**Background**

A regional grid operator, a public company that buys by tender, runs unmanned outdoor substations. Fitters drive out to read gauges and look for hot joints, leaking SF6 and unusual noise. The operator wants a wheeled inspection robot that patrols on its own with a thermal and a zoom camera, and recharges at a dock.

**Goals**

- See in any direction, from 30° below level to straight up, with the lenses at least 750 mm above the ground to look over plinths.
- Measure sound and SF6.
- Patrol at 1 m/s or more, for 5 hours at an average of 150 W, on a 24 V supply.
- Turn round in an aisle 1.4 m wide.
- Cross 20 mm steps at trench covers, clear 80 mm stones, and climb and park on 10° ramps.
- When the front touches an obstacle at 0.3 m/s, stop before anything rigid hits it.
- A stop button halts all motion while the computer keeps logging.
- Staff can push a robot that has no power, and change its battery by hand with the robot on its wheels.

**Constraints**

- At most 750 mm wide, 950 mm long, 1,100 mm high in any camera position, and 80 kg.
- Rain and dust: IP54.
- It must fit the existing docks. Three contacts (plus, pilot, minus) lie in a row at 15 mm pitch, 165 mm above the ground. A guide tongue 50 mm wide, its top 115 mm above the ground, enters the robot by 70 mm.
- 100 robots a year, at a works cost of 12,000 euros each with cameras.
- The maker is a sheet-metal and machining shop without injection moulding machines. Tooling for the whole robot may cost 60,000 euros.

## Design

## What ramps and trench covers ask

I start from a nominal 60 kg, but adding up the pieces gives about 68.5 kg, so loads are worked at 70 kg, or 687 N. With the battery low behind the drive axle, the centre of mass should lie about 156 mm behind it and 317 mm up. The driven wheels then carry two thirds, 229 N each.

- 10° ramp: 687 × sin 10° = 119 N.
- 20 mm step, 300 mm driven wheel: lever √(150² − 130²) = 75 mm; 229 N × 0.075 m = 17 N m a wheel.
- The same step at the 150 mm rear wheels: 229 N × 51/55 = 212 N to pull, or 16 N m a driven wheel.
- Shock on the head: 5 g assumed.

## Turning in the aisle, and seeing over plinths

| Choice | Taken | Alternative | Why it loses |
|---|---|---|---|
| Wheels | two driven in front, two casters behind | four driven, skid steered | scrub of 0.7 × 687 × 0.22/0.284 = 370 N in each turn, and two more gearmotors to pay for |
| | | steered axle | at 35° lock and 0.48 m wheelbase its outer corner needs a circle of more than 2 m |
| Mast | fixed | lifting | the band from 750 to 1,100 mm holds the whole head, so a lift buys nothing |
| Large covers | six vacuum-formed | injection moulded | six large moulds would far exceed 60,000 euros |

The robot turns about the middle of its axle. The tail reaches 0.58 m from there, so it needs 1.16 m.

## Wheel drives

Each wheel has a 24 V, 200 W servo motor on a 40:1 planetary gearbox. 3,000/40 = 75 rpm, and on 300 mm wheels that is 1.18 m/s. The motors lie inside the tub, so a plain cast rim serves.

| Axis | Needs | Has |
|---|---|---|
| Wheel | 17 N m | 0.64 × 40 × 0.9 = 23 N m; gearbox 40 |
| Pan | about 0.1 kg m² × 4.2 rad/s² = 0.4 N m, to reach 60°/s in 0.25 s | 0.33 × 50 × 0.25 = 4.1 N m |
| Tilt | 4.4 kg × 9.81 × 0.03 m = 1.3 N m, if the pods balance within 30 mm | 4.1 N m |
| Wiper | 1.2 N × 0.05 m = 0.06 N m at a friction of 1 | 0.15 N m |

Two 6005 bearings, 24 mm apart, carry the axle. The outer one takes 229 × 66/24 = 630 N at rest, a tenth of its static rating of about 6.5 kN.

The spring-applied brakes give 2 × 0.5 × 40/0.15 = 267 N, against 119 N on the ramp. The casters would lift at 687 × 156/317 = 338 N, so the drivers limit braking and reversing to 18 N m a wheel, or 240 N. A Bowden cable from a knob behind the rear flap lifts both brakes while it is pulled.

## Stopping at a touch

At 0.3 m/s the bumper uses 1 mm to trip its switches and 6 mm until the brakes bite (20 ms assumed). Braking takes 0.3²/(2 × 267/70) = 12 mm, 19 in all. Down a 10° ramp, with 119 N less to brake with and 0.03 m/s gained before the brakes bite, it is 34. The bar slides 17 mm, and its sponge pad should give another 12; for the ramp a thicker pad must give 17. More stroke would bring the bar into the tyres, which it misses by 2.5 mm.

The rods are 216 mm apart, and a hit at one end would skew them in their guides. A cross shaft with two levers makes both go in alike.

## A battery that comes out below

25.6 V × 40 Ah × 0.8 / 150 W = 5.5 h. The 9 kg pack sits on a steel tray that closes the bay from below. Four pins hold the tray while its four M6 screws are undone; two grips let it down, and it slides out under the tub. Both long edges are folded into 15 mm lips. Without them the 3 mm plate would sag too far to keep its foam seal squeezed between screws 374 mm apart.

## Mast and head

The column is 60 × 35 × 3 box section, and the loom rises inside it. At the lower loom holes, 8 kg × 5 g × 0.46 m = 180 N m on 4,200 mm³ gives 43 MPa, under the roughly 65 MPa that welded 6063 keeps. Fatigue at the holes' edges and the base weld has still to be worked out.

Pan and tilt have a drive each, of the same kind: a NEMA 17 stepper on a 50:1 worm. Its lead angle of 3.6° makes it self-locking, so the head needs no brake. A slip ring lets pan turn endlessly. The pan bearings are 16 mm apart; at 5 g the upper one takes 7 kg × 49 × 65/16 = 1.4 kN, within its static rating of about 2.3 kN. One hollow shaft carries both pods and their cables. A pin stops tilt at 95° each way, and the controller keeps 5° off.

## Pieces for 100 robots a year

| Pieces | Material | Process, and what it asks |
|---|---|---|
| Tub, battery tray | S235; side plates S355 | laser cut, folded, welded; bend radii of 2.5 to 3 mm |
| Deck, lid, cheeks, hump, nose | ASA | vacuum formed; 3 to 4° draft, routed openings |
| Mast shell, tail wrap, hoods | aluminium 5052 | laser cut, folded or rolled |
| Rim | A356 | sand cast, turned; ribs taper from 7 to 4 mm |
| Head case and cover | A356 | investment cast; seam and seats milled |
| Pod tubes; caps | 6063; 6061 | extrusion, mouths milled; plate, milled |
| Axles; pan spindle, tilt shaft | C45; stainless 303 | turned |
| Bumper guides, link blocks | acetal | milled; run dry |
| Tyres | natural rubber | moulded, bonded on |

Gearmotors, casters, worm sets, slip ring, battery, computer, lidar and cameras are bought. At 100 robots a year none of them would repay our own design.

## Dock, stop circuit and cables

The nose has a slot for the tongue, 54 mm wide and with its top 119 mm above the ground, closed behind by a steel channel 83 mm back from the nose. The pilot contact is set back 1.5 mm, so it makes last and breaks first.

The battery feeds the drives through a 40 A fuse and a contactor. The stop button opens the contactor and also cuts the head's supply; the computer has its own feed. Bumper switches cut only the drives. Cables to the tail pass over or beside the battery, and 12 slip-ring ways serve the head.

## Assembly and service

The tub is welded and coated, then takes casters, drives, bumper slides and electrics. Mast frame, nose, bumper, hump and tail follow, each cover with its sensors already in. The head is built and tested on the bench, set on two dowels and held by four M5 screws. Deck and lid lift off as one. Wheels go on last, with seven M4 screws each.

## Check against the brief

| Target | Verdict |
|---|---|
| View | met: endless pan, tilt ±90° |
| Lenses 750 mm up | met: 874 level, 832 at 30° down |
| Sound and SF6 | provided: two sound sensors in the mast's front, gas detector on its back; as SF6 sinks, its response 625 mm up is to be tested |
| 1 m/s | met: 1.18 |
| 5 h at 150 W, 24 V | 5.5 h from a new pack; not shown for a cold or aged one, whose capacity must be measured and the pack enlarged if need be. To charge below 0 °C it needs a heater, which isn't in the model yet |
| 1.4 m aisle | met: 1.16 |
| 20 mm step | torque suffices, 17 of 23 N m; grip (75/130 = 0.58 needed) and shock to be tested |
| 80 mm stones | met under the belly, 100 mm; missed in line with a caster, about 150 mm off centre, or with a driven wheel |
| 10° ramp | met: 9 N m a wheel climbs it, and the brakes' 267 N hold 119 |
| Touch at 0.3 m/s | missed for objects under 270 mm high, which pass below the bar, and for those that hang more than 300 mm above the ground; for others 19 of 29 mm on the level, but missed down the ramp, where 34 ask for the thicker pad; brake delay and pad to be tested |
| Stop button | met for wheels, pan, tilt and wiper; the enclosed fan runs on, which the operator has yet to allow |
| Pushing without power | provided; pull on the knob to be tested |
| Battery change | just met on paper with the casters trailing: on level ground the pack on its tray is up to 147 mm high, and the tray's screw posts, under which it slides out, end at 148; to be tried |
| 750 × 950 × 1,100 mm | met: 667 × 823 with the flap ajar, or 857 with it fully open, × 942, about 993 as the pods tilt up |
| 80 kg | met by estimate: 68.5; to be weighed |
| IP54 | to be tested |
| Dock | met for the tongue, with 2 mm free each side, 4 above and 13 behind, and for the contacts' pitch and height; the operator must say whether the dock clears the bumper, 80 mm ahead of the nose and 270 mm up |
| 12,000 euros; 60,000 for tooling | not costed; two drives instead of four, bought casters and formed covers serve them |

These weak spots stay open:

- From full speed the robot needs about 0.2 m to stop, or 0.37 down a 10° ramp, far more than the bumper gives. Lidar and sonars must slow it to 0.3 m/s within 0.5 m of anything. Should they fail, 70 kg strikes a fitter, so a safety-rated scanner must cut the speed without the computer; its price weighs on the 12,000 euros. Two things have to be worked out: a place where it sees ahead past bumper and wheels, and how it holds the robot to 0.3 m/s, as the servo drivers can be switched off from outside but have no safe speed limit. The model below still lacks this scanner and the edges named next, and no robot may be released without both.
- Low objects pass under the bumper and hanging ones over it, and a stone in line with a caster or a driven wheel stops the robot. Patrol routes must avoid all three. Soft switching edges must guard the front below and above the bar, and still yield 33 mm after they trip, or more if the brakes prove slower than assumed; how they clear dock, stones and the view of scanner, lidar, sonars and cameras has to be worked out. A question for the operator: is room for stones under the belly enough, as a driven wheel would need a grip of 133/70 = 1.9 to climb one?
- There is no anti-tip wheel; the torque limit does that work, and the spring brakes' 267 N also stay below the 338 N that lift the casters. A stone that stops the driven wheels dead at 1.18 m/s leaves at most 49 J × (167/229)² = 26 J to pitch the robot over its axle, which takes 687 N × 0.062 m = 43 J on the level but only 687 N × 0.037 m = 25 J down a 10° ramp. So the controller must hold it to 1 m/s there, which leaves 19 J, and a test before release must show that it stays on its wheels.
- The tray may still sag by up to 0.5 mm of its seal's 2 mm squeeze; if water gets past, it needs thicker plate, as a deeper front lip would raise the pack against the screw posts on its way out.
- The stepper drivers have little thermal margin in a hot head. Their temperature in full sun has to be worked out, and if it is too high they need a heat path to the case.

design.py (build123d, millimetres) builds the pieces and their assembly, and ends with product, the parts list, where each made piece names the folder of its shop programs. Its other words: bodies: what moves as one, the first standing still; joins: how the copies of a body hold; joints: a tree, each at 0 in the pose drawn; stops: copies that meet at the end of a range; loops: pins that close a linkage; couples: gears, screws, belts and cables; rolls: how it runs on the floor; springs: their two ends; cables: drawn only; order: each copy with the way it comes from, and how far; show: about six seconds of the product at work; along: threaded on before the wire is fixed; yearly: how many are made in a year; spec: the ratings, loads, sizes and flows of such a product; drives: what moves each axis; tools: tool points with their payload; unit: two parts of one bought reducer or screw. Part 1 of 6:

FILE: design.py
"""Wheeled substation inspection robot: two driven front wheels, two casters, a mast and a pan-tilt head.

The robot faces -y, its left side is +x, and the drive axle lies over the origin.
Frame, covers and mast are laid out on this common origin; all other pieces on their own."""

import math
from functools import cache

from build123d import *


# ---------------------------------------------------------------- wheels
WHEEL_D, TYRE_W, TRACK = 300, 80, 568
AXLE_Z = WHEEL_D / 2
TREAD_GROOVES, GROOVE_W, GROOVE_DEPTH, TREAD_RIB = 90, 3.2, 4, 8
RIM_D, RIM_BORE = 254, 224
HUB_D, HUB_FACE, HUB_T, HUB_PILOT = 96, -8, 10, 24  # the face lies behind the wheel's middle
WEB_T, WEB_RISE = 6, 16
RIBS, RIB_T, RIB_ROOT = 12, 4, 7
HUB_PCD, HUB_ANGLES, DOWEL_ANGLE = 38, range(0, 315, 45), 315
CASTER_D, CASTER_W, CASTER_X, CASTER_Y, CASTER_TRAIL = 150, 38, 153, 435, 44
CASTER_H, CASTER_HOLES, CASTER_HUB, CASTER_T = 195, (60, 80), 46, 3

# ---------------------------------------------------------------- covers
WALL = 3  # formed ASA
NOSE_Y, NOSE_X, NOSE_R, NOSE_BACK, NOSE_Z = -138, 224, 40, -70, (100, 413)
NOSE_DRAFT = 3
BELT, BELT_Z = 5, (235, 328)  # the raised band behind the bumper
BELT_END, BELT_RISE = 181, 35  # its lower edge sweeps up round the corners
PAD_KNEE, PAD_SHOULDER = (185, -140, 132), (215, -130, 170)  # the edge of the raised lower corners
PORT_Z, PORT_D, PORT_FLOOR_D, PORT_DEPTH, PORT_HOLE = 165, 84, 70, 12, 50
NOTCH_W, NOTCH_Z = 54, 119
SONAR_X, SONAR_Z, SONAR_HOLE = 119, 353, 20.5
DECK_X, DECK_Y, DECK_H, DECK_EDGE, DECK_CORNER = 267, (-152, 146), 40.5, 32, 36
DECK_Z, DECK_TILT, DECK_DRAFT = 408, 3.3, 3
CUTOUT_X, CUTOUT_Y, LID_TAPE_W = 193, (-47, 100), 10  # the lid's tray dips into the deck
LID_Y, LID_RAKE, LID_GAP, LID_NOTCH = (-118, 122), 28, 3, (56, -57)
TRAY_X, TRAY_Y, TRAY_DEPTH, TRAY_R = 185, (-45, 85), 5, 28
LIDAR_Y, LIDAR_D, LIDAR_TOP, PLINTH, PLINTH_Z = -98, 51, 489, 68, 455
CHEEK_FRONT, CHEEK_REAR, CHEEK_RAKE, CHEEK_LOW, CHEEK_RETURN = -124, 264, 27, 200, 15
ARCH_R, FLARE_R, FLARE = 162, (174, 192), 18
CHEEK_SCREWS = [(-62, 398), (83, 398), (-32, 353), (110, 353)]
CHEEK_DRAIN = (171, 218)
TAIL_X, TAIL_Y, TAIL_R, TAIL_Z, TAIL_T = 261, 547, 100, (195, 374), 2
TAIL_SCREW_Y, TAIL_SCREW_Z = (267, 387), 362
WRAP_LUG, WRAP_LUG_X, WRAP_GAP = (30, 24, 8), 100, 2
INSET_Y, INSET_Z = (287, 470), (258, 316)
LAMP_Z, LAMP_FRONT, LAMP_SPLIT, LAMP_X, LENS_T = (206, 223), 391, 37, 140, 2
LED_W, LED_T, LAMP_TAPE = 8, 1.5, (4, 3)
STRIP_L, STRIP_W, STRIP_Z = 172, 14, 354
HUMP_X, HUMP_Y, HUMP_Z, HUMP_R, HUMP_EDGE = 240, 152, 513, 62, 7
HUMP_KNEE, HUMP_SLOPE, HUMP_CREASE, HUMP_TIP = 340, 43.5, 393, (537, 382)
HUMP_DRAFT, HUMP_GAP, SHOULDER_Z = 4, 2, 446
RECESS_X, RECESS_Y, RECESS_Z, RECESS_R = 180, 390, 413, 30
SLOT_W, SLOT_END, THROAT_W, THROAT_Z = 73, 277, 220, 416  # the hump slides round the column
HUMP_LUG_X, HUMP_LUG_Y, VISOR_LUG, HUMP_LUG_T, HUMP_LUG_THREAD = 234, (250, 410), (70, 498), 8, 6.2
STOP_Y = 368
ANTENNA_X, ANTENNA_Y, ANTENNA_TOP, ANTENNA_FOOT = 143, 423, 719, 8
N_THREAD, N_BARREL, N_NUT = (15.875, 1.058), 21, (19, 2.5)  # N bulkhead, 5/8-24; 12.5 of its barrel stay free for the plug

# ---------------------------------------------------------------- interface panel
BEZEL_Z, BEZEL, BEZEL_H, OPENING = 289, (300, 96), 10, (264, 70)
COLLAR, COLLAR_H = (278, 84), 14
HINGE_X, HINGE_AT, HINGE_W, FLAP_OPEN, LOCK_AT = 98, (-44, 14), 22, 37, 18
PANEL_T = 2
PANEL_SCREWS = (271, 50)
KEY_X, BUTTON_X, JACK_X, LAN_X, USB_X = 92, -112, -80, -38, 44
RELEASE_AT, RELEASE_L, RELEASE_PULL = (0, -15), 40, 17  # the brakes' pull knob lies behind the flap

# ---------------------------------------------------------------- bumper and charging socket
BUMPER_Y, BUMPER_Z, BUMPER_BAR, BUMPER_WALL, BUMPER_PAD = -178, 284, (15, 30), 2, 25
BUMPER_STRAIGHT, BUMPER_R, BUMPER_SWEEP, BUMPER_END = 158, 170, 33, 73
ROD_X, ROD_D, ROD_SHANK, ROD_HOLE = 108, 12, 14, 16.5
BUMPER_TRAVEL, GUIDE, GUIDE_PITCH, GUIDE_PLAY = 17, (44, 28, 47), 32, 0.5
SPRING_D, SPRING_WIRE, SPRING_COILS, SPRING_FREE, SPRING_SEAT, SPRING_ROOM = 16, 1.2, 8, 55, -20, 17  # it is seated in the guide
STRIKER_D, STRIKER_GAP, CARRIER_T, CARRIER_L, CARRIER_PITCH, CARRIER_SET = 48, 15, 4, 18, 30, 1.5
# A shaft with two levers ties the rods together: wherever the bar is hit, both go in alike, within 0.2 of the 1.2 degrees that would bind them.
LINK_D, LINK_ARM, LINK_T, LINK_PLAY, LINK_HUB, LINK_NECK = 10, 23, 6, 0.2, 18, 7  # the hubs turn clear of the rail
LINK_BLOCK, LINK_BLOCK_X, LINK_JOURNAL, LINK_SCREWS = (18, 20, 42), ROD_X + 5, 12, (22, 35)
SPRING_L = BUMPER_TRAVEL - SPRING_SEAT
SOCKET_D, CONTACT_PITCH, CONTACT_D = 43, 15, 8
SOCKET_PCD, PILOT_SETBACK = 58, 1.5  # the middle contact makes last and breaks first

# ---------------------------------------------------------------- frame
T, THIN, BEND_R, REAR_T, PLATE_T = 2.5, 2, 2.5, 3, 6
SIDE_X, FRONT_Y, FRONT_TOP, FLOOR_Z, WALL_TOP, LIDAR_SHELF = 204, -115, 419, 100, 434, 42
INNER_X, FLOOR_TOP, TAIL_FLOOR_TOP = SIDE_X - T, FLOOR_Z + THIN, TAIL_Z[0] + T
STEP_Y, STEP_Z, FRAME_END, CHANNEL_END = (80, 262), 152, 470, -55
DOUBLER_X, DOUBLER_Y, DOUBLER_T, FRAME_FOOT = 100, (375, 500), 5, 510  # a plate over each caster, welded all round; the side plates run on past it
BAY_X, BAY_Y, TRAY_Z, TRAY_TOP, TRAY_PLAY = 178, (92, 248), 148, 180, 1.5
TRAY_SCREW_X, TRAY_SCREW_Y, TRAY_PIN, TRAY_PINS = 187, (110, 230), (6, 12), [(118, 163), (232, 163)]
TRAY_LIP, TRAY_LIP_X = 15, 198  # lips keep the tray flat on its seal: down in front, and up behind the bay wall
HOOK_DROP, HOOK_LIFT, HOOK_SLIDE = 5.5, 2.5, 12  # unscrewed, the tray drops onto its pins; it is lifted, drawn back and let down
LEDGE_W, LEDGE_X, LEDGE_Y, TAB_W, TAB_Z = 27, 219, (-111, 134), 30, TAIL_Z[1] - REAR_T
DECK_SCREW_Y, REAR_SCREW_Y, REAR_FRONT, REAR_TONGUE = (-47, 97), (215, 297, 440), 184, (251, 141)
NOSE_POSTS, BELT_POSTS = (150, 406), (170, 278)
RAIL, RAIL_Y, RAIL_Z, BUFFER_X, BUFFER_H = (20, 2), (-50, 84), 333, 170, 15
SHELF_X, SHELF_Y, SHELF_T = 192, (-72, 100), 8
SHELF_Z = RAIL_Z + BUFFER_H + SHELF_T
BATTERY, BATTERY_WELL, BATTERY_Y, PAD_T = (300, 135, 130), (64, 42, 50), 165, 2  # on its tray it slides out under the tub
BATTERY_Z = TRAY_Z + PAD_T
STRAP_W, STRAP_X, STRAP_PITCH = 40, 165, 22
SPLASH_Y, SPLASH = 275, (54.5, 172)
FAN_AT, OUTLET_Y, VENT_D, VENT_SLOT, VENT_PITCH, FILTER = (-55, 365), 470, 54, 6, 9, (62, 8)
FAN_SIDE, FAN_T, FAN_PITCH, FAN_BORE, FAN_HUB, FAN_BLADES = 60, 25, 50, 57, 31, 7

# ---------------------------------------------------------------- grips of the battery tray
GRIP_X, GRIP_Y, GRIP_Z, GRIP_D, GRIP_R = 228, (90, 254), 158, 6, 12

# ---------------------------------------------------------------- electrics
# A boxed unit: length, width, height, rows and columns of sockets. Its two screws lie LUG beyond its ends.
LUG, PLUG_H = 7, 8
DRIVER, CONTACTOR, FUSE_BOX, IMU = (118, 76, 34, 1, 7), (62, 48, 52, 2, 2), (62, 40, 30, 2, 3), (40, 40, 18, 1, 1)
COMPUTER, ROUTER, SWITCH = (160, 115, 46, 1, 5), (88, 60, 24, 2, 2), (88, 60, 24, 2, 4)
DRIVER_AT, CONTACTOR_AT, FUSE_AT, IMU_AT = (0, 255), (145, 330), (-145, 330), (125, 53)
COMPUTER_AT, ROUTER_AT, SWITCH_AT = (-96, 17), (59, -24), (59, 54)
RESISTOR, RESISTOR_AT = (50, 29, 16, 1, 1), (140, -78)
BOARD_T, BOARD_POST, BOARD_EDGE, HEADER_H = 1.6, 10, 5, 7
POWER_AT, POWER_SIZE = (0, 345), (170, 110)
CONTROL_AT, CONTROL_SIZE = (156, 17), (66, 150)
POWER_PLUGS = {
    "battery": (-60, -47), "dock": (-38, -47), "head": (-16, -47), "band": (2, -47), "pack": (18, -47), "supply": (36, -47), "link": (60, -47),
    "left sonar": (66, 47), "reset": (48, 47), "jack": (26, 47), "strip": (4, 47), "lamps": (-18, 47), "key": (-42, 47), "right sonar": (-66, 47), "bus": (79, 20)}
CONTROL_PLUGS = {
    "supply": (-10, 69), "link": (10, 69), "left bumper": (11, -70), "fan": (0, -70), "right bumper": (-11, -70),
    **{name: (-28, 56 - 18.5 * k) for k, name in enumerate(("switch", "computer", "serial", "router", "lidar", "right sonar", "right driver"))},
    **{name: (28, 56 - 18.5 * k) for k, name in enumerate(("stop", "gas", "noise", "imu", "coil", "left driver"))},
    "left sonar": (28, -56.5)}  # leaves room for the TVS array at the left driver's plug
HEAD_PLUGS = {  # the leads of slip ring and pods fan out to plugs up to 7 wide, which pass the hollow shafts
    "right pod data": (-32, -28), "right pod": (-23, -28), "ring right": (-14, -28), "ring bus": (4.6, -28), "ring": (12.5, -28), "ring left": (21.5, -28), "left pod": (30.5, -28), "left pod data": (39.5, -28),
    "pan encoder": (21, 29), "pan": (7, 29), "tilt encoder": (-7, 29), "tilt": (-21, 29)}

# ---------------------------------------------------------------- drive unit, along its axis from the side plate
GEAR_RATIO, GEAR_L, MOTOR_L, BRAKE_L, ENCODER_L = 40, 70, 62, 28, 18
FLANGE, FLANGE_PCD, FLANGE_PILOT, SHAFT_D, SHAFT_L = 60, 70, 50, 14, 30  # 60 mm servo flange
B6005, B6804, B608 = (25, 47, 12, 32), (20, 32, 7, 23.8), (8, 22, 7, 12.5)  # bore, outside, width, inner ring
AXLE_BEARINGS, AXLE_SEAL, HOUSING_L, HOUSING_FLANGE, AXLE_FLANGE = (8, 32), 47, 54.5, 8, (55.5, 62)
CLIP_GROOVE, SEAL_W = 1.3, 7
KEY, KEY_L, KEY_SEAT, KEY_WAY = 5, 12, 3, 2.3  # DIN 6885
BRAKE_D, BRAKE_LEVER, BRAKE_SWING = 56, 62, 8  # the brake's hand release

# ---------------------------------------------------------------- mast
MAST_X, MAST_T, MAST_BEND = 74, 2, 4
MAST_TOP, MAST_Y, MAST_KNEE = 746, (232, 349), 729
MAST_FOOT, MAST_BACK = (325, 540), [(277, 540), (302, 683), (349, 702)]
MAST_SCREWS, MAST_TOP_SCREW, FOOT_SCREW = [(184, 539), (240, 691)], (294, 723), (64, 313)
MIC_Z, MIC_D, NOISE_Z, NOISE_D = 617, 45, 549, 25
GAS, GAS_Z, GAS_PITCH, GAS_BOSS, GAS_GLAND = (110, 100, 54), 625, 124, 14, 43
BAND_T, BAND_OPENING, GASKET_T, GASKET_SQUEEZE = 12, (112, 96), 3, 1
COLUMN, COLUMN_Y, COLUMN_T, COLUMN_HOLE_Z, BEAM = (60, 35), 255.5, 3, (410, 695), (100, 30)
MAST_BOLTS, HUMP_SCREW, TOP_T, TOP_BEND, FOOT_POST_L = (92, 66), (56, 236), 6, 9, 25

# ---------------------------------------------------------------- head; y from the pan axis
PAN_Y, HEAD_Z = 290.5, MAST_TOP + BAND_T + GASKET_T - GASKET_SQUEEZE
FOOT_FLANGE, FOOT_BOX, FOOT_Z, FOOT_HOLES = (148, 114), (106, 103), (770, 799), (130, 96)
FOOT_SEAT, FOOT_ROOF, FOOT_DOWEL, FOOT_DOWEL_L = 764.8, 776, (65, -30), 24
SPINDLE_SEAT, SPINDLE_Z, SPINDLE_FLANGE, SPINDLE_PCD, RING_THREAD = 781, (787, 859), 44, 34, 7
SPINDLE_GROOVE, SPINDLE_THREAD = (41.7, 794, 796), 7  # for the O-ring in the flange's rim, whose holes are all blind
NECK_D, CASE_Z, CASE_TOP = 48, 808, 936
CASE_ROWS = [  # z, half width, front, start of the taper, rear, half width at the rear
    (CASE_Z, 58, -48, 78, 114, 44), (829, 70, -60, 82, 125, 53), (904, 70, -60, 82, 140, 57), (CASE_TOP, 70, -60, 70, 106, 51)]
CASE_X, CASE_R, SEAM, SEAM_SLOPE = 70, 8, (138, 891), 11
CASE_WALL, CASE_PAD, CASE_FLOOR, SEAM_GAP = 3.2, 63, 814, 1.4
COVER_BOSSES = [(60.5, -50.5, 5), (48, 127, 14)]  # x, y and the height of the screw's head over the seam
COVER_SPACER, SPACER_SUNK, COVER_THREAD, COVER_HEAD = (6, 5), 2.6, 12, 6.2
TILT_Y, TILT_Z = 7, 881
MODULE, WHEEL_TEETH, WORM_D, WHEEL_W, BACKLASH = 1, 50, 16, 14, 0.03  # the play comes off the wheel's teeth alone: 0.07 degrees
WHEEL_RIM, WHEEL_HUB, WORM_PIN, WORM_PIN_AT = (53.6, 10), 44, (2.5, 12), 55
LEAD_ANGLE = math.degrees(math.asin(MODULE / WORM_D))
WORM_LEAD = math.pi * MODULE / math.cos(math.radians(LEAD_ANGLE))
WORM_WHEEL_D = WHEEL_TEETH * WORM_LEAD / math.pi
WORM_CENTRES = (WORM_D + WORM_WHEEL_D) / 2
WORM_Z, TILT_WORM_X = TILT_Z - WORM_CENTRES, -40
WORM_MID, WORM_THREAD, WORM_BEARINGS, BRACKET_L, BRACKET_SCREWS = 38, 24, (3.7, 60), 70, (6, 64)  # from the motor's face
DISC_SPRING, DISC_FITTED, SPRING_SEAT_T, WORM_SHIM = (10.2, 20, 0.5), 0.7, 0.5, 0.5  # the shim is picked to squeeze the spring from 1.15: 245 N on the worm's bearings, against 160 of thrust
BRACKET_Z, MOTOR_PLATE, BRACKET_W = 821, 12, 25
MESH_SCREW_AT, MESH_SCREW_L, MESH_SHIM = (30, 836), 16, 0.5  # a jack screw sets the pan worm into mesh, picked shims the tilt worm
LIMIT, LIMIT_PIN, LIMIT_R, LIMIT_L = 95, (5, 20), 18.5, 8  # a pin in the tilt wheel meets a lug on the cartridge
NEMA_SIDE, NEMA_PITCH, NEMA_PILOT, NEMA_L = 42.3, 31, 22, 40  # NEMA 17
PAN_BEARINGS, SPACER_L, NECK_PCD = (809, 825), 9, 58
TILT_BEARING, CARTRIDGE_D, CARTRIDGE_PCD, SHAFT_END, SHAFT_BORE = 56, 42, 50, 94, 10
HEAD_BOARD_AT, HEAD_BOARD_SIZE, HEAD_POSTS, HEAD_POST_Z = (0, 78), (96, 68), [(-4, 50), (-40, 106), (33, 106)], (816, 876)
POD_X, POD, POD_R, POD_T, CAP_EDGE, REAR_EDGE = 128, (102, 104), 10, 3.5, 1.5, 5
POD_LAND, POD_RELIEF, RELIEF_L = 3, 2.6, 8.5  # walls of the milled mouths: where the O-ring seals, and where it passes the screw holes
POD_Y = (-85, -61, 76, 86)  # from the tilt axis: face, tube's front, tube's rear, back
SPIGOT_L, CAP_SCREW_X, CAP_SCREW_IN, CAP_FACE, POD_PCD, POD_BORE = 22, 18, 6, 6, 44, 32
CAP_ROOF, CAP_THREAD, THERMAL_FACE, THERMAL_FLANGE, THERMAL_HOLES = 14, 7, 10, (76, 60), (64, 36)  # roof and floor of a cap are thick enough for blind threads
POD_VENT_Y, POD_VENT_PITCH, WIPER_BODY, WIPER_GLAND = 42, 0.75, 16, (12, 1.15)
LENS_Z, LENS_D, LAMP_AT, LAMP_D = -7, 57, (24, 36), 19
WIPER_AT, WIPER_L, WIPER_SWEEP, ARM_W, ARM_T, ARM_Z, BLADE_FROM = (32, -35), 75, 90, 8, 0.5, (6, 11), 24
ARM_CRANK, ARM_FREE, HOLDER, HOLDER_Z, BLADE_PIN = (9, 18), 4, 6, 6.5, (2, 8)  # the arm is a leaf spring, bent 4 degrees further than it sits: 1.2 N on the blade's middle
HOOD_Y, HOOD_GAP, HOOD_T, HOOD_R, HOOD_OUT, HOOD_LOW = (-95, 82), 5, 2, 12, 8, 24
SLED_X, SLED_Y, SLED_T, CAMERA_SCREW_Y, POD_HUB_X, POD_KEY_X = 12, -43.5, 6, (-30, -12), 74, 88

SUB, KEEP = Mode.SUBTRACT, Mode.INTERSECT
UP, DOWN, LEFT, RIGHT, BACK, AHEAD = (0, 0, 1), (0, 0, -1), (1, 0, 0), (-1, 0, 0), (0, 1, 0), (0, -1, 0)
SIDES = (1, -1)  # left, right
ON_FLOOR = (Align.CENTER, Align.CENTER, Align.MIN)
PITCH = {2: 0.4, 3: 0.5, 4: 0.7, 5: 0.8, 6: 1, 8: 1.25}
CLEAR = {2: 2.4, 3: 3.4, 4: 4.5, 5: 5.5, 6: 6.6, 8: 9}
CLINCH = {3: (6.3, 1.5, 4.2), 4: (7.9, 2, 5.4), 6: (11, 4, 8.7)}  # self-clinching nut: body, its height, hole
SINK_D, LEAD_IN, PRESS = 6.9, 0.5, 0.02  # the countersink takes an ISO 10642 M3
SEAT, SLIP = 0.01, 0.03  # bearing seats are finished to a gauge; keyed hubs slide on
SONAR_GROMMET, LOOM_GROMMET = (25, 19, 31, THIN), (20, 15, 25, COLUMN_T)  # hole, bore, flange, panel
OVER = Rot(180, 0, 0)


# ================================================================ drawing aids
def sin(a):
    return math.sin(math.radians(a))


def cos(a):
    return math.cos(math.radians(a))


def tan(a):
    return math.tan(math.radians(a))


def place(at, axis=UP, x=None):
    """A place whose z points along the axis."""
    return Plane(at, x_dir=x, z_dir=axis).location


def ring(pcd, angles, z=0):
    return [Pos(pcd / 2 * cos(a), pcd / 2 * sin(a), z) for a in angles]


def grid(dx, dy, z=0):
    return [Pos(i * dx / 2, j * dy / 2, z) for i in SIDES for j in SIDES]


def outline(points, plane=Plane.XY):
    """A sketch through corners (u, v), (u, v, radius) or (u, v, -chamfer)."""
    with BuildSketch() as sketch:
        Polygon(*[p[:2] for p in points], align=None)
        for u, v, size in (p for p in points if len(p) > 2):
            (fillet if size > 0 else chamfer)(sketch.vertices().sort_by_distance((u, v, 0))[0], abs(size))
    return plane * sketch.sketch


def rounded(x0, x1, y0, y1, radius, plane=Plane.XY):
    return outline([(x0, y0, radius), (x1, y0, radius), (x1, y1, radius), (x0, y1, radius)], plane)


def panel(size, radius, z=0, inset=0):
    """A centred rectangle with round corners."""
    return rounded(inset - size[0] / 2, size[0] / 2 - inset, inset - size[1] / 2, size[1] / 2 - inset, radius, Plane.XY.offset(z))


def shifted(line, distance):
    """The open polyline moved to its left."""
    ways = [(Vector(b[:2]) - Vector(a[:2])).normalized() for a, b in zip(line, line[1:])]
    lefts = [Vector(-w.Y, w.X) for w in ways]
    moves = [(a + b) / (1 + a.dot(b)) for a, b in zip([lefts[0], *lefts], [*lefts, lefts[-1]])]
    return [(p[0] + distance * m.X, p[1] + distance * m.Y) for p, m in zip(line, moves)]


def bends(line, t, radius):
    """The polyline with the radius that each corner has when sheet of thickness t lies to its left."""
    turns = [(b[0] - a[0]) * (c[1] - b[1]) - (b[1] - a[1]) * (c[0] - b[0]) for a, b, c in zip(line, line[1:], line[2:])]
    return [line[0], *[(*p, radius + t * (turn > 0)) for p, turn in zip(line[1:], turns)], line[-1]]


def folded(line, plane, t=T, radius=BEND_R):
    """The section of a folded sheet that lies to the left of the polyline."""
    return outline(bends(line, t, radius) + bends(shifted(line, t)[::-1], t, radius), plane)


def side(x):
    """The plane (y, z) at x."""
    return Plane.YZ.offset(x)


def front(y):
    """The plane (x, z) at y; it looks ahead."""
    return Plane.XZ.offset(-y)


def level(z):
    return Plane.XY.offset(z)


def block(x0, x1, y0, y1, z0, z1, mode=Mode.ADD):
    with Locations(((x0 + x1) / 2, (y0 + y1) / 2, (z0 + z1) / 2)):
        Box(abs(x1 - x0), abs(y1 - y0), abs(z1 - z0), mode=mode)


def rod(d, z0, z1, places=(Pos(),), mode=Mode.ADD):
    with Locations(*[p * Pos(0, 0, min(z0, z1)) for p in places]):
        Cylinder(d / 2, abs(z1 - z0), align=ON_FLOOR, mode=mode)


def drill(places, d, depth):
    """Holes that run down from each place."""
    rod(d, -depth, 0.5, places, SUB)


def tap(places, d, depth):
    """Blind threads, with the tap drill's run-out."""
    drill(places, d, depth)
    drill(places, d - PITCH[d], depth + 3 * PITCH[d])


def nut_holes(places, d, depth):
    """Holes for self-clinching nuts."""
    drill(places, CLINCH[d][2], depth)


def bore(places, d, depth):
    """Fitting holes with a lead-in."""
    drill(places, d, depth)
    with Locations(*[p * Pos(0, 0, -LEAD_IN) for p in places]):
        Cone(d / 2, d / 2 + LEAD_IN + 0.5, LEAD_IN + 0.5, align=ON_FLOOR, mode=SUB)


def countersink(places, depth):
    with Locations(*places):
        CounterSinkHole(CLEAR[3] / 2, SINK_D / 2, depth, 90)


def turn(profile, mode=Mode.ADD):
    """Revolves a profile of (diameter, z), with a corner's radius or -chamfer as the third size."""
    revolve(outline([(p[0] / 2, *p[1:]) for p in profile], Plane.XZ), Axis.Z, mode=mode)


def hexagon(flats, z0, z1, mode=Mode.ADD):
    extrude(outline([(flats / 2 / cos(30) * cos(a), flats / 2 / cos(30) * sin(a)) for a in range(0, 360, 60)], level(z0)), z1 - z0, mode=mode)


def keyseat(at, width, length, depth):
    """A round-ended slot that runs down from the place, along its x."""
    with BuildSketch(Plane(at)) as slot:
        SlotOverall(length, width)
    extrude(slot.sketch, -depth, mode=SUB)


def mirrored(part):
    with BuildPart() as other:
        add(mirror(part, Plane.YZ, mode=Mode.PRIVATE))
    return other.part


# ================================================================ places that several pieces share
DECK = Pos(0, 0, DECK_Z) * Rot(DECK_TILT, 0, 0)  # the lower edge of deck and lid
DRIVES = [place((s * SIDE_X, 0, AXLE_Z), (s, 0, 0), (0, s, 0)) for s in SIDES]
WHEEL_AT = Pos(0, 0, TRACK / 2 - SIDE_X)
CASTERS = [Pos(s * CASTER_X, CASTER_Y, CASTER_H) for s in SIDES]
RODS = [place((s * ROD_X, FRONT_Y, BUMPER_Z), AHEAD, LEFT) for s in SIDES]
SOCKET = place((0, FRONT_Y, PORT_Z), AHEAD, LEFT)
PANEL = place((0, TAIL_Y, BEZEL_Z), BACK, RIGHT)
FLAP = PANEL * Pos(0, *HINGE_AT) * Rot(FLAP_OPEN, 0, 0) * Pos(0, -HINGE_AT[0], -HINGE_AT[1])
STOP = place((0, STOP_Y, HUMP_Z - (STOP_Y - HUMP_KNEE) * tan(HUMP_SLOPE)), (0, sin(HUMP_SLOPE), cos(HUMP_SLOPE)), LEFT)
FAN, OUTLET = place((FAN_AT[0], FRONT_Y + THIN, FAN_AT[1]), BACK, LEFT), Pos(0, OUTLET_Y, TAIL_FLOOR_TOP)
ANTENNAS = [Pos(s * ANTENNA_X, ANTENNA_Y, RECESS_Z) for s in SIDES]
HEAD = Pos(0, PAN_Y, 0)
TILT = HEAD * Pos(0, TILT_Y, TILT_Z)
DIAGONALS = (45, 135, 225, 315)


def on_deck(y, h):
    """The (y, z) of a point of the tilted deck."""
    point = (DECK * Pos(0, y, h)).position
    return point.Y, point.Z


def on_slope(a, b, z):
    """The place at height z on a mast face that runs from a to b (y, z); it looks to the left of that way."""
    way = Vector(0, b[0] - a[0], b[1] - a[1]).normalized()
    return place((0, a[0] + (z - a[1]) * way.Y / way.Z, z), (0, -way.Z, way.Y), LEFT)


MAST_FACE = [(HUMP_Y, HUMP_Z), (MAST_Y[0], MAST_KNEE)]
MIC, NOISE = on_slope(*MAST_FACE, MIC_Z), on_slope(*MAST_FACE, NOISE_Z)
GAS_AT = on_slope(MAST_BACK[1], MAST_BACK[0], GAS_Z)


def both_sides(x, spots):
    """Places that look outward on the left and on the right."""
    return [place((s * x, y, z), (s, 0, 0)) for s in SIDES for y, z in spots]


def ahead(y, x, z):
    return [place((s * x, y, z), AHEAD, LEFT) for s in SIDES]


def spread(places, *more):
    return [p * q for p in places for q in more]


def lifted(places, *heights):
    return spread(places, *[Pos(0, 0, z) for z in heights])


def behind(places, t):
    """The far side of a wall, looking away from it."""
    return spread(places, Pos(0, 0, -t) * OVER)


# ================================================================ formed covers
# Each body is the cover's outside; inset by the wall it is the face that lies on the forming tool.
def nose_plan(z, out, back):
    x, spread = NOSE_X + out * tan(45 - NOSE_DRAFT / 2), (back - NOSE_Y + out) * tan(NOSE_DRAFT)
    return outline([(-x - spread, back), (-x, NOSE_Y - out, NOSE_R + out), (x, NOSE_Y - out, NOSE_R + out), (x + spread, back)], level(z))


@cache
def nose_body(t):
    back, low, high, ease = NOSE_BACK + 15, NOSE_Z[0] - 25, NOSE_Z[1] + 25, t * tan(22.5)
    with BuildPart() as belt:
        rows = [(BELT_Z[0] - BELT + ease, -2), (BELT_Z[0] + 2 + ease, BELT), (BELT_Z[1] - 2 - ease, BELT), (BELT_Z[1] + BELT - ease, -2)]
        loft([nose_plan(z, out - t, back) for z, out in rows], ruled=True)
        for s in SIDES:  # the sweep leans as much as the mould's draw needs
            facet = Plane((s * BELT_END, NOSE_Y - BELT / 2, BELT_Z[0]), z_dir=(s * sin(BELT_RISE), -tan(10), -cos(BELT_RISE)))
            split(bisect_by=facet.offset(-t), keep=Keep.BOTTOM)
            if not t:
                fillet([e for e in belt.faces().filter_by(facet)[0].edges() if e.bounding_box().min.Z > BELT_Z[0] + 1 and e.center().Y < back - 1], WALL)
    with BuildPart() as pad:
        extrude(nose_plan(low, BELT - t, back), BELT_Z[0] - low)
        facets = [Plane(at, z_dir=(-sin(rise), -tan(lean), cos(rise))) for at, rise, lean in ((PAD_KNEE, 90, 10), (PAD_KNEE, 40, 38), (PAD_SHOULDER, -25, 45))]
        for facet in facets:
            split(bisect_by=facet.offset(-t), keep=Keep.BOTTOM)
        fillet([e for e in pad.edges() if low + 1 < e.center().Z and e.center().Y < back - 1 and any(abs(f.to_local_coords(e @ 0.5).Z + t) < 0.01 for f in facets)], 5 - t)
    with BuildPart() as body:
        extrude(nose_plan(low, -t, back), high - low)
        add([belt.part, pad.part, mirrored(pad.part)])
        floor, lean = NOSE_Y + PORT_DEPTH + t, (PORT_D - PORT_FLOOR_D) / 2 / PORT_DEPTH
        radius = PORT_FLOOR_D / 2 + t * (math.hypot(1, lean) - lean)
        with Locations(place((0, floor, PORT_Z), AHEAD)):
            Cone(radius, radius + lean * (PORT_DEPTH + 1), PORT_DEPTH + 1, align=ON_FLOOR, mode=SUB)
        fillet([e for e in body.edges(Select.NEW).filter_by(GeomType.CIRCLE) if e.center().Y < floor - 1], 4.5 - t)
    return body.part


def make_nose():
    with BuildPart() as nose:
        add(nose_body(0))
        add(nose_body(WALL), mode=SUB)
        block(-DECK_X, DECK_X, BUMPER_Y, NOSE_BACK, *NOSE_Z, KEEP)
        extrude(outline([(-NOTCH_W / 2, 0), (NOTCH_W / 2, 0), (NOTCH_W / 2, NOTCH_Z, 3.5), (-NOTCH_W / 2, NOTCH_Z, 3.5)], front(FRONT_Y)), 40, mode=SUB)
        drill([place((0, NOSE_Y, PORT_Z), AHEAD)], PORT_HOLE, 20)
        drill(ahead(NOSE_Y, SONAR_X, SONAR_Z), SONAR_HOLE, 5)
        drill(ahead(NOSE_Y - BELT, ROD_X, BUMPER_Z), ROD_HOLE, 5)
        drill(ahead(NOSE_Y, *NOSE_POSTS) + ahead(NOSE_Y - BELT, *BELT_POSTS), CLEAR[4], 5)
    return nose.part


def deck_plan(h, t):
    out = -h * tan(DECK_DRAFT) - t
    return rounded(-DECK_X - out, DECK_X + out, DECK_Y[0] - out, DECK_Y[1] + 60, DECK_CORNER + 2 + out, level(h))


LIDAR_ON_DECK = DECK.inverse() * Pos(0, LIDAR_Y, PLINTH_Z)


@cache
def deck_body(t):
    with BuildPart() as plinth:
        loft([panel((PLINTH + 10, PLINTH + 10), 13 - t, -28, t), panel((PLINTH + t / 3, PLINTH + t / 3), 8 - t, -t, t)])
        fillet(plinth.edges().group_by(Axis.Z)[-1], 4 - t)
    with BuildPart() as body:
        loft([deck_plan(-15, t), deck_plan(DECK_H - t, t)])
        fillet(body.edges().group_by(Axis.Z)[-1], DECK_EDGE - t)
        rear = DECK_Y[1] - t
        extrude(outline([(rear + 20 * tan(DECK_DRAFT), -20), (rear + 80, -20), (rear + 80, 60), (rear - 60 * tan(DECK_DRAFT), 60)], side(0)), 300, both=True, mode=SUB)
        fillet([e for e in body.faces().sort_by(Axis.Y)[-1].edges() if e.center().Z > -14], 6 - t)
        add(LIDAR_ON_DECK * plinth.part)
    return body.part


DECK_SCREWS = [Pos(s * LEDGE_X, y, DECK_H) for s in SIDES for y in DECK_SCREW_Y]
LIDAR_HOLE = Pos(LIDAR_ON_DECK.position + (0, 0, 4))


def deck_opening(z=DECK_H + 1, out=0):
    return rounded(-CUTOUT_X - out, CUTOUT_X + out, CUTOUT_Y[0] - out, CUTOUT_Y[1] + out, 25 + out, level(z))


def make_deck():
    with BuildPart() as deck:
        add(deck_body(0))
        add(deck_body(WALL), mode=SUB)
        split(bisect_by=Plane.XY, keep=Keep.TOP)
        extrude(deck_opening(), -6, mode=SUB)
        drill([LIDAR_HOLE], LIDAR_D + 3, 12)
        drill(DECK_SCREWS, CLEAR[4], 5)
    return deck.part


LID_H = DECK_H + LID_GAP + WALL


@cache
def lid_body(t):
    x, top, slope = DECK_X + 0.7 + WALL - t, LID_H - t, tan(DECK_DRAFT)
    radius, ease = DECK_EDGE + WALL - t, t * tan(22.5)
    with BuildPart() as body:
        extrude(outline([(-x - 15 * slope, -15), (x + 15 * slope, -15), (x - top * slope, top, radius), (top * slope - x, top, radius)], front(LID_Y[1] + 30)), LID_Y[1] - LID_Y[0] + 60)
        loft([rounded(-TRAY_X - out, TRAY_X + out, TRAY_Y[0] - out, TRAY_Y[1] + out, TRAY_R + out, level(top + rise)) for out, rise in ((ease - TRAY_DEPTH, -TRAY_DEPTH), (ease + 1, 1))], mode=SUB)
    return body.part


def make_lid():
    with BuildPart() as lid:
        add(lid_body(0))
        add(lid_body(WALL), mode=SUB)
        extrude(outline([(LID_Y[0] + LID_H * tan(LID_RAKE), 0), (LID_Y[1], 0), (LID_Y[1], 2 * LID_H), (LID_Y[0] - LID_H * tan(LID_RAKE), 2 * LID_H)], side(0)), 300, both=True, mode=KEEP)
        extrude(rounded(-LID_NOTCH[0], LID_NOTCH[0], DECK_Y[0], LID_NOTCH[1], 10, level(LID_H + 1)), -6, mode=SUB)
    return lid.part


def cheek_edge(z):
    """The y of the cheek's raked rear edge at a height."""
    return CHEEK_REAR - (z - CHEEK_LOW) * tan(CHEEK_RAKE)


@cache
def cheek_body(t):
    face, base, ease = DECK_X - t, DECK_X - CHEEK_RETURN - 10, t * tan(22.5)
    low, high = CHEEK_LOW - 25, on_deck(DECK_Y[1], 25)[1]

    def plan(x):
        out = (face - x) * tan(3)
        return outline([(CHEEK_FRONT - 25 - out, low - out), (cheek_edge(low - out) + (out - t) / cos(CHEEK_RAKE), low - out), (cheek_edge(high + out) + (out - t) / cos(CHEEK_RAKE), high + out), (CHEEK_FRONT - 25 - out, high + out)], side(x))

    with BuildPart() as flare:
        with Locations(place((face - 1, 0, AXLE_Z), LEFT)):
            Cone(FLARE_R[1] + 1 - ease, FLARE_R[0] - ease, FLARE + 1, align=ON_FLOOR)
        fillet(flare.edges().group_by(Axis.X)[-1], 5 - t)
        extrude(outline([(base, low + 1), (face + 30, low + 8), (face + 30, high), (base, high)], front(0)), 300, both=True, mode=KEEP)
        extrude(outline([(base, CHEEK_FRONT - 24), (face + 30, CHEEK_FRONT - 16), (face + 30, CHEEK_REAR), (base, CHEEK_REAR)]), high, mode=KEEP)
    with BuildPart() as body:
        loft([plan(base), plan(face)])
        fillet(body.edges().group_by(Axis.X)[-1].sort_by(Axis.Y)[-1], 4 - t)
        add(flare.part)
    return body.part


def cheek_outline():
    top = on_deck(CHEEK_FRONT, -0.4)
    with BuildSketch(side(0)) as shape:
        Polygon(top, (top[0] + (top[1] - CHEEK_LOW) * tan(CHEEK_RAKE), CHEEK_LOW), (CHEEK_REAR + 30, CHEEK_LOW), on_deck(CHEEK_REAR + 30, -0.4), align=None)
        with Locations((0, AXLE_Z)):
            Circle(ARCH_R, mode=SUB)
    return shape.sketch


@cache
def make_left_cheek():
    with BuildPart() as cheek:
        add(cheek_body(0))
        add(cheek_body(WALL), mode=SUB)
        extrude(Pos(DECK_X - CHEEK_RETURN, 0, 0) * cheek_outline(), 50, dir=LEFT, mode=KEEP)
        drill([place((DECK_X, y, z), LEFT) for y, z in CHEEK_SCREWS], CLEAR[4], 5)
        drill([place((DECK_X + FLARE, *CHEEK_DRAIN), LEFT)], 8, 25)
    return cheek.part


def make_right_cheek():
    return mirrored(make_left_cheek())


HUMP_ROOF = [(HUMP_TIP[0] + 20, HUMP_TIP[1] - 3), (HUMP_KNEE + (HUMP_Z - HUMP_CREASE) / tan(HUMP_SLOPE), HUMP_CREASE), (HUMP_KNEE, HUMP_Z), (0, HUMP_Z)]


@cache
def hump_body(t):
    low, roof = TAIL_Z[1] - 15, shifted(HUMP_ROOF, t)

    def plan(z, corner):
        out = (HUMP_Z - z) * tan(HUMP_DRAFT) - t
        x, y0, y1 = HUMP_X + out, HUMP_Y + t - (HUMP_Z - z) * tan(DECK_DRAFT), HUMP_TIP[0] - 10 + out
        return outline([(-x, y0, corner + out), (x, y0, corner + out), (x, y1, TAIL_R - 20 + out), (-x, y1, TAIL_R - 20 + out)], level(z))

    def recess(z):
        out = t + (z - RECESS_Z) * tan(HUMP_DRAFT)
        return rounded(-RECESS_X - out, RECESS_X + out, RECESS_Y - out, TAIL_Y + 50, RECESS_R + out, level(z))

    with BuildPart() as shoulder:  # carries the deck's line on to the hump's round corners
        x, top = HUMP_X - 0.6 - t, SHOULDER_Z - t
        wide, narrow = (x + (HUMP_Z - z) * tan(HUMP_DRAFT) for z in (low, top))
        extrude(outline([(-wide, low), (wide, low), (narrow, top, DECK_EDGE - t), (-narrow, top, DECK_EDGE - t)], front(HUMP_Y + 90)), 100)
        start = HUMP_Y + 0.6 + t
        extrude(outline([(0, 0), (start - HUMP_Z * tan(DECK_DRAFT), 0), (start, HUMP_Z), (0, HUMP_Z)], side(0)), 300, both=True, mode=SUB)
        fillet([e for e in shoulder.faces().sort_by(Axis.Y)[0].edges() if e.center().Z > low + 1], 4 - t)
    with BuildPart() as well:
        loft([recess(RECESS_Z - t), recess(HUMP_Z)])
        fillet(well.edges().group_by(Axis.Z)[0], 6 + t)
    with BuildPart() as body:
        loft([plan(low, HUMP_R), plan(HUMP_Z + 5, HUMP_R)])
        extrude(outline([roof[0], (*roof[1], 12 + t), (*roof[2], 12 - t), roof[3], (0, low), (roof[0][0], low)], side(0)), 300, both=True, mode=KEEP)
        walls = [f for f in body.faces() if abs(f.normal_at().Z) < 0.2]
        tops = [f for f in body.faces() if f.normal_at().Z > 0.2]
        fillet([e for f in tops for e in f.edges() if any(e.is_same(other) for w in walls for other in w.edges())], HUMP_EDGE - t)
        add(well.part, mode=SUB)
        fillet([e for e in body.edges(Select.NEW)], 4.5 - t)
        add(shoulder.part)
    return body.part


HUMP_SCREWS = [Pos(s * HUMP_SCREW[0], HUMP_SCREW[1], HUMP_Z) for s in SIDES]
FOOT_POSTS = [Pos(s * FOOT_SCREW[0], FOOT_SCREW[1], HUMP_Z) for s in SIDES]


def make_hump():
    with BuildPart() as hump:
        add(hump_body(0))
        add(hump_body(WALL), mode=SUB)
        split(bisect_by=level(TAIL_Z[1] + HUMP_GAP), keep=Keep.TOP)
        extrude(rounded(-SLOT_W / 2, SLOT_W / 2, 0, SLOT_END, 7), HUMP_Z + 1, mode=SUB)
        extrude(rounded(-THROAT_W / 2, THROAT_W / 2, 0, THROAT_Z, 7, front(HUMP_Y + 10)), 30, mode=SUB)
        drill([STOP], 22.5, 5)  # 22 mm panel hole
        drill(ANTENNAS, 16.25, 5)  # N bulkhead
        drill(HUMP_SCREWS + FOOT_POSTS, CLEAR[4], 5)
    return hump.part


# Lugs are bonded into the hump with its rim HUMP_GAP over their feet; screwed down on the rear deck, they set the seal's squeeze. Their x points outward.
HUMP_LUGS = [place((s * HUMP_LUG_X, y, TAIL_Z[1]), UP, (s, 0, 0)) for s in SIDES for y in HUMP_LUG_Y]
VISOR_LUGS = [place((s * VISOR_LUG[0], VISOR_LUG[1], TAIL_Z[1]), UP, BACK) for s in SIDES]


def hump_lug_shape():
    low, high = (HUMP_X - WALL - HUMP_LUG_X + (HUMP_Z - TAIL_Z[1] - z) * tan(HUMP_DRAFT) for z in (4, 32))
    return outline([(-8, 0), (8, 0), (8, 4), (low, 4), (high, 32), (3, 32), (-8, 12)], Plane.XZ)


def visor_lug_shape():
    (y0, z0), (y1, z1) = shifted(HUMP_ROOF, WALL)[:2]
    top = [(u, z0 + (VISOR_LUG[1] + u - y0) * (z1 - z0) / (y1 - y0) - TAIL_Z[1]) for u in (20, -10)]
    return outline([(-10, 0), (20, 0), *top], Plane.XZ)


def bonded_lug(shape):
    with BuildPart() as lug:
        extrude(shape, HUMP_LUG_T / 2, both=True)
        tap([OVER], 4, HUMP_LUG_THREAD)
    return lug.part


def make_hump_lug():
    return bonded_lug(hump_lug_shape())


def make_visor_lug():
    return bonded_lug(visor_lug_shape())


@cache
def make_lid_strip():
    with BuildPart() as strip:
        extrude(rounded(-9, 9, DECK_SCREW_Y[0] - 10, DECK_SCREW_Y[1] + 10, 3), LID_GAP)
        drill([Pos(0, y, LID_GAP) for y in DECK_SCREW_Y], 4, 5)
    return strip.part


# ================================================================ tail
def tail_band(out, t, start):
    """The plan of a band round the tail, whose outer face stands out of the wrap's."""
    x, y = TAIL_X + out, TAIL_Y + out
    return folded([(x, start), (x, y), (-x, y), (-x, start)], Plane.XY, t, TAIL_R + out - t)


def tail_ray(angle, s=1):
    """The upright plane through the centre of the tail's corner, turned rearward from the side; it looks on round the tail."""
    return Plane((s * (TAIL_X - TAIL_R), TAIL_Y - TAIL_R, 0), z_dir=(-s * sin(angle), cos(angle), 0))


def on_tail_corner(angle, s, z):
    """The place on the outside of the tail's corner; its y points up."""
    return place((s * (TAIL_X - TAIL_R + TAIL_R * cos(angle)), TAIL_Y - TAIL_R + TAIL_R * sin(angle), z), (s * cos(angle), sin(angle), 0), (-sin(angle), s * cos(angle), 0))


def stadium(length, width, plane):
    with BuildSketch(plane) as slot:
        SlotOverall(length, width)
    return slot.sketch


LAMP_MID = sum(LAMP_Z) / 2
TAIL_SCREWS = both_sides(TAIL_X, [(y, TAIL_SCREW_Z) for y in TAIL_SCREW_Y])
REAR_SONARS = [place((s * SONAR_X, TAIL_Y, SONAR_Z), BACK, RIGHT) for s in SIDES]
FRONT_SONARS = ahead(NOSE_Y, SONAR_X, SONAR_Z)
LIGHT_STRIP = place((0, TAIL_Y, STRIP_Z), BACK, RIGHT)

def make_tail_wrap():
    with BuildPart() as wrap:
        extrude(Pos(0, 0, TAIL_Z[0]) * tail_band(0, TAIL_T, HUMP_Y), TAIL_Z[1] - TAIL_Z[0])
        extrude(outline([(0, 0), (cheek_edge(0) + 1.5, 0), (cheek_edge(HUMP_Z) + 1.5, HUMP_Z), (0, HUMP_Z)], side(0)), 300, both=True, mode=SUB)
        rake = (INSET_Z[1] - INSET_Z[0]) * tan(CHEEK_RAKE + 5)
        extrude(outline([(INSET_Y[0], INSET_Z[1], 3), (INSET_Y[0] + rake, INSET_Z[0], 8), (INSET_Y[1] - 12, INSET_Z[0]), (INSET_Y[1] - 12, INSET_Z[1])], side(0)), 300, both=True, mode=SUB)
        for s in SIDES:  # the windows end on the corners
            end = Plane(on_tail_corner(math.degrees(math.asin((INSET_Y[1] - TAIL_Y + TAIL_R) / TAIL_R)), s, 0))
            extrude(rounded(*sorted((0, -s * 26)), *INSET_Z, 10, end), 8, both=True, mode=SUB)
        extrude(PANEL * panel(COLLAR, 9, 1, -0.5), -5, mode=SUB)
        extrude(stadium(STRIP_L - 7, STRIP_W - 5, Plane(LIGHT_STRIP)), 3, both=True, mode=SUB)
        drill(REAR_SONARS, SONAR_HOLE, 3)
        drill(TAIL_SCREWS, CLEAR[4], 3)
        for x in (-90, 0, 90):  # the lamps shine through these
            extrude(stadium(80, 7, Plane(place((x, TAIL_Y, LAMP_MID), BACK, RIGHT))), 3, both=True, mode=SUB)
        for s in SIDES:
            extrude(stadium(36, 7, Plane((s * TAIL_X, LAMP_FRONT + 32, LAMP_MID), BACK, (s, 0, 0))), 3, both=True, mode=SUB)
            drill([on_tail_corner(angle, s, LAMP_MID) for angle in (12, 24, 44, 56, 68, 80)], 7, 4)
    return wrap.part


@cache
def make_tail_inset():
    half = (INSET_Z[1] - INSET_Z[0]) / 2 + 10
    with BuildPart() as inset:
        extrude(tail_band(-TAIL_T, TAIL_T, INSET_Y[0] - 8), half, both=True)
        split(bisect_by=Plane.YZ, keep=Keep.TOP)
        split(bisect_by=tail_ray(22), keep=Keep.BOTTOM)
    return inset.part


WRAP_LUGS = [Pos(s * WRAP_LUG_X, TAIL_Y - TAIL_T - WRAP_LUG[1] / 2, TAIL_FLOOR_TOP) for s in SIDES]


def make_wrap_lug():
    """Stands on the tail floor and carries the wrap's rear end."""
    with BuildPart() as lug:
        extrude(panel(WRAP_LUG, 2), WRAP_LUG[2])
        drill([Pos(0, 0, WRAP_LUG[2])], 4, WRAP_LUG[2])
    return lug.part


CARRIER_OUT, CARRIER_FRONT = -TAIL_T - LAMP_TAPE[1], LAMP_FRONT + 8
LAMP_LEAD = place((POWER_PLUGS["lamps"][0], TAIL_Y + CARRIER_OUT, LAMP_MID), AHEAD)


def make_lamp_carrier():
    """Holds the LED strip behind the wrap's slots, facing out."""
    with BuildPart() as carrier:
        extrude(tail_band(CARRIER_OUT, TAIL_T, CARRIER_FRONT), (LAMP_Z[1] - LAMP_Z[0]) / 2, both=True)
        drill([Pos(0, 0, -LAMP_MID) * LAMP_LEAD * OVER], 5, TAIL_T)
    return carrier.part


def lens_band():
    with BuildPart() as band:
        extrude(Pos(0, 0, LAMP_Z[0]) * tail_band(LENS_T, LENS_T, LAMP_FRONT), LAMP_Z[1] - LAMP_Z[0])
        split(bisect_by=side(LAMP_X), keep=Keep.TOP)
    return band.part


LENS_JOINT = Plane(on_tail_corner(LAMP_SPLIT, 1, LAMP_MID) * Rot(0, 0, CHEEK_RAKE) * Rot(0, 90, 0))  # raked like the cheek; it looks rearward


@cache
def make_left_side_lens():
    with BuildPart() as lens:
        add(lens_band())
        split(bisect_by=LENS_JOINT.offset(-0.3), keep=Keep.BOTTOM)
        split(bisect_by=Plane((0, LAMP_FRONT, LAMP_Z[1]), z_dir=(0, cos(CHEEK_RAKE), sin(CHEEK_RAKE))), keep=Keep.TOP)
    return lens.part


def make_right_side_lens():
    return mirrored(make_left_side_lens())


@cache
def make_left_corner_lens():
    with BuildPart() as lens:
        add(lens_band())
        split(bisect_by=LENS_JOINT.offset(0.3), keep=Keep.TOP)
    return lens.part


def make_right_corner_lens():
    return mirrored(make_left_corner_lens())


def make_rear_lens():
    with BuildPart() as lens:
        Box(2 * LAMP_X - 2, LAMP_Z[1] - LAMP_Z[0], LENS_T, align=ON_FLOOR)
    return lens.part


HINGE_FIXED = [Pos(s * HINGE_X + dx, HINGE_AT[0] - 11, BEZEL_H) for s in SIDES for dx in (-6, 6)]
HINGE_MOVING = [Pos(s * HINGE_X + dx, HINGE_AT[0] + 18, BEZEL_H) for s in SIDES for dx in (-6, 6)]
PANEL_FIXINGS = [p * OVER for p in grid(*PANEL_SCREWS, -COLLAR_H)]
PANEL_UNITS = [(KEY_X, 22), (BUTTON_X, 16), (JACK_X, 20), (LAN_X, 22), (USB_X, 22)]  # place and thread
CAM_NOTCH = (24, 39, 6)  # half width, reach, depth of its floor


def hinge_pads():
    return [rounded(s * HINGE_X - 13, s * HINGE_X + 13, HINGE_AT[0] - 18, -OPENING[1] / 2 - 2, 4) for s in SIDES]


def cam_notch():
    return rounded(-CAM_NOTCH[0], CAM_NOTCH[0], LOCK_AT, CAM_NOTCH[1], 4.5, level(-COLLAR_H))


def make_bezel():
    with BuildPart() as bezel:
        extrude(panel(BEZEL, 14), BEZEL_H)
        for pad in hinge_pads():
            extrude(pad, BEZEL_H)
        fillet([e for e in bezel.edges().filter_by(Axis.Z) if abs(e.center().Y + BEZEL[1] / 2) < 0.1 and abs(abs(e.center().X) - HINGE_X) < 14], 3.5)
        chamfer(bezel.faces().sort_by(Axis.Z)[-1].edges(), 2)
        extrude(panel(COLLAR, 8.5), -COLLAR_H)
        extrude(panel(OPENING, 5), 20, both=True, mode=SUB)
        extrude(cam_notch(), COLLAR_H - CAM_NOTCH[2], mode=SUB)  # the lock's cam turns in here
        drill(HINGE_FIXED, 2.3, 8.5)
        drill(PANEL_FIXINGS, 2.3, 10)
    return bezel.part


def make_interface_panel():
    with BuildPart() as plate:
        extrude(panel(COLLAR, 8.5), -PANEL_T)
        for x, thread in PANEL_UNITS:
            drill([Pos(x, 0, 0)], thread + 0.3, 3)
        drill([Pos(*RELEASE_AT, 0)], 16.3, 3)
        drill(grid(*PANEL_SCREWS), 3.2, 3)
    return plate.part


def make_flap():
    with BuildPart() as flap:
        extrude(panel(OPENING, 4.2, BEZEL_H, 0.8), -REAR_T)
        drill([Pos(0, LOCK_AT, BEZEL_H)], 16.3, 3)
        drill(HINGE_MOVING, 3, 3)
    return flap.part


def make_antenna_foot():
    with BuildPart() as foot:
        turn([(16.25, 0), (39, 0), (39, 1), (32, ANTENNA_FOOT), (16.25, ANTENNA_FOOT)])
    return foot.part


# ================================================================ mast shell
MAST_REAR = [(MAST_FOOT[0], HUMP_Z), MAST_FOOT, *MAST_BACK, (MAST_Y[1], MAST_TOP)]
MAST_FRONT = [(MAST_Y[0], MAST_TOP), *MAST_FACE[::-1], (HUMP_Y - (HUMP_Z - THROAT_Z) * tan(DECK_DRAFT), THROAT_Z)]
GAS_SCREWS = [GAS_AT * Pos(s * GAS_PITCH / 2, 0, 0) for s in SIDES]
FOOT_SCREWS = [Pos(s * FOOT_SCREW[0], FOOT_SCREW[1], MAST_FOOT[1]) for s in SIDES]
GAS_CABLE = GAS_AT * Pos(GAS_GLAND, 0, 0)


@cache
def make_mast_side():
    edge = shifted([*MAST_FRONT[:2], MAST_FACE[0]], MAST_T + 0.3)
    with BuildPart() as plate:
        extrude(outline([*bends(MAST_REAR, MAST_T, MAST_BEND), edge[0], (*edge[1], MAST_BEND), (edge[2][0] + 0.3, HUMP_Z)], side(0)), MAST_T / 2, both=True)
        drill([place((MAST_T / 2, y, z), LEFT) for y, z in (*MAST_SCREWS, MAST_TOP_SCREW)], CLEAR[4], 3)
    return plate.part


def make_mast_back():
    with BuildPart() as back:
        extrude(folded(MAST_REAR, side(0), MAST_T, MAST_BEND), MAST_X - MAST_T, both=True)
        drill(FOOT_SCREWS, CLEAR[4], 3)
        nut_holes(GAS_SCREWS, 4, 3)
        drill([GAS_CABLE], 14, 3)
    return back.part


def make_mast_front():
    with BuildPart() as face:
        extrude(folded(MAST_FRONT, side(0), MAST_T, MAST_BEND), MAST_X, both=True)
        foot = on_slope(*MAST_FACE, HUMP_Z + 3)
        for s in SIDES:  # below the hump's top only the tongue goes on
            with Locations(foot * Pos(s * (SLOT_W / 2 - 0.6 + MAST_X / 2), -50, 0)):
                Box(MAST_X, 100, 100, mode=SUB)
        drill([MIC], 25.5, 3)
        drill([NOISE], SONAR_HOLE, 3)
    return face.part


RIB_W = 6


@cache
def make_mast_rib():
    with BuildPart() as rib:
        extrude(on_slope(*MAST_FACE, MAST_SCREWS[0][1]) * rounded(-14, 184, -MAST_T - 27, -MAST_T, 2, side(0)), RIB_W / 2, both=True)
        drill([place((RIB_W / 2, y, z), LEFT) for y, z in MAST_SCREWS], 4, 7)
    return rib.part


BAND_SIZE, SLEEVE_D, CORE_INSET, CORE_W = (2 * MAST_X, MAST_Y[1] - MAST_Y[0]), 8, 2.5, 5
FOOT_DOWELS = [Pos(s * FOOT_DOWEL[0], FOOT_DOWEL[1], 0) for s in SIDES]


def band_plan(inset, z=0):
    return panel(BAND_OPENING, 12 - inset, z, inset)


def band_ring(t):
    with BuildPart() as band:
        extrude(panel(BAND_SIZE, 5), t)
        extrude(band_plan(0), t, mode=SUB)
        drill(grid(*FOOT_HOLES, t), SLEEVE_D + 0.5, t)
        drill(lifted(FOOT_DOWELS, t), 5, t)
    return band.part


def make_band_core():
    """Carries the LED strip on its outside, facing the band; the lead passes its gap."""
    with BuildPart() as core:
        extrude(band_plan(CORE_INSET) - band_plan(CORE_INSET + CORE_W), BAND_T, dir=UP)
        block(-4, 4, 0, BAND_OPENING[1], 0, BAND_T, SUB)
    return core.part


def make_warning_band():
    return band_ring(BAND_T)


def make_head_gasket():
    return band_ring(GASKET_T)


# ================================================================ wheels
RIM_INNER_FACE = HUB_FACE - HUB_T
RIM_WAIST, RIM_BACK_BORE = RIM_BORE - 2.6, RIM_D - 12  # the bores draft toward the web
RIM_PROFILE = [
    (HUB_PILOT, RIM_INNER_FACE + 0.5), (HUB_PILOT + 1, RIM_INNER_FACE), (HUB_D - 36, RIM_INNER_FACE), (HUB_D - 20, HUB_FACE - WEB_T, 6), (HUB_D + 2, HUB_FACE - WEB_T, 10),
    (RIM_BACK_BORE - 2.6, HUB_FACE + WEB_RISE - WEB_T + 1, 4), (RIM_BACK_BORE, -TYRE_W / 2), (RIM_D - 2, -TYRE_W / 2), (RIM_D, 1 - TYRE_W / 2), (RIM_D, TYRE_W / 2 - 1), (RIM_D - 2, TYRE_W / 2),
    (RIM_BORE, TYRE_W / 2), (RIM_WAIST, HUB_FACE + WEB_RISE, 4), (HUB_D, HUB_FACE, 10), (HUB_PILOT, HUB_FACE)]


@cache
def rim_ribs():
    with BuildPart() as rib:
        extrude(outline([(HUB_D / 2 - 3, HUB_FACE - 2), (RIM_BORE / 2 + 3, HUB_FACE + WEB_RISE - 2), (RIM_BORE / 2 + 3, TYRE_W / 2 - 2), (RIM_BORE / 2 - 1, TYRE_W / 2 - 2)], Plane.XZ), RIB_ROOT, both=True)
        extrude(outline([(-RIB_ROOT / 2, HUB_FACE - 2), (RIB_ROOT / 2, HUB_FACE - 2), (RIB_T / 2, TYRE_W / 2), (-RIB_T / 2, TYRE_W / 2)], Plane.YZ), RIM_D, mode=KEEP)
    return [Rot(0, 0, (k + 0.5) * 360 / RIBS) * rib.part for k in range(RIBS)]
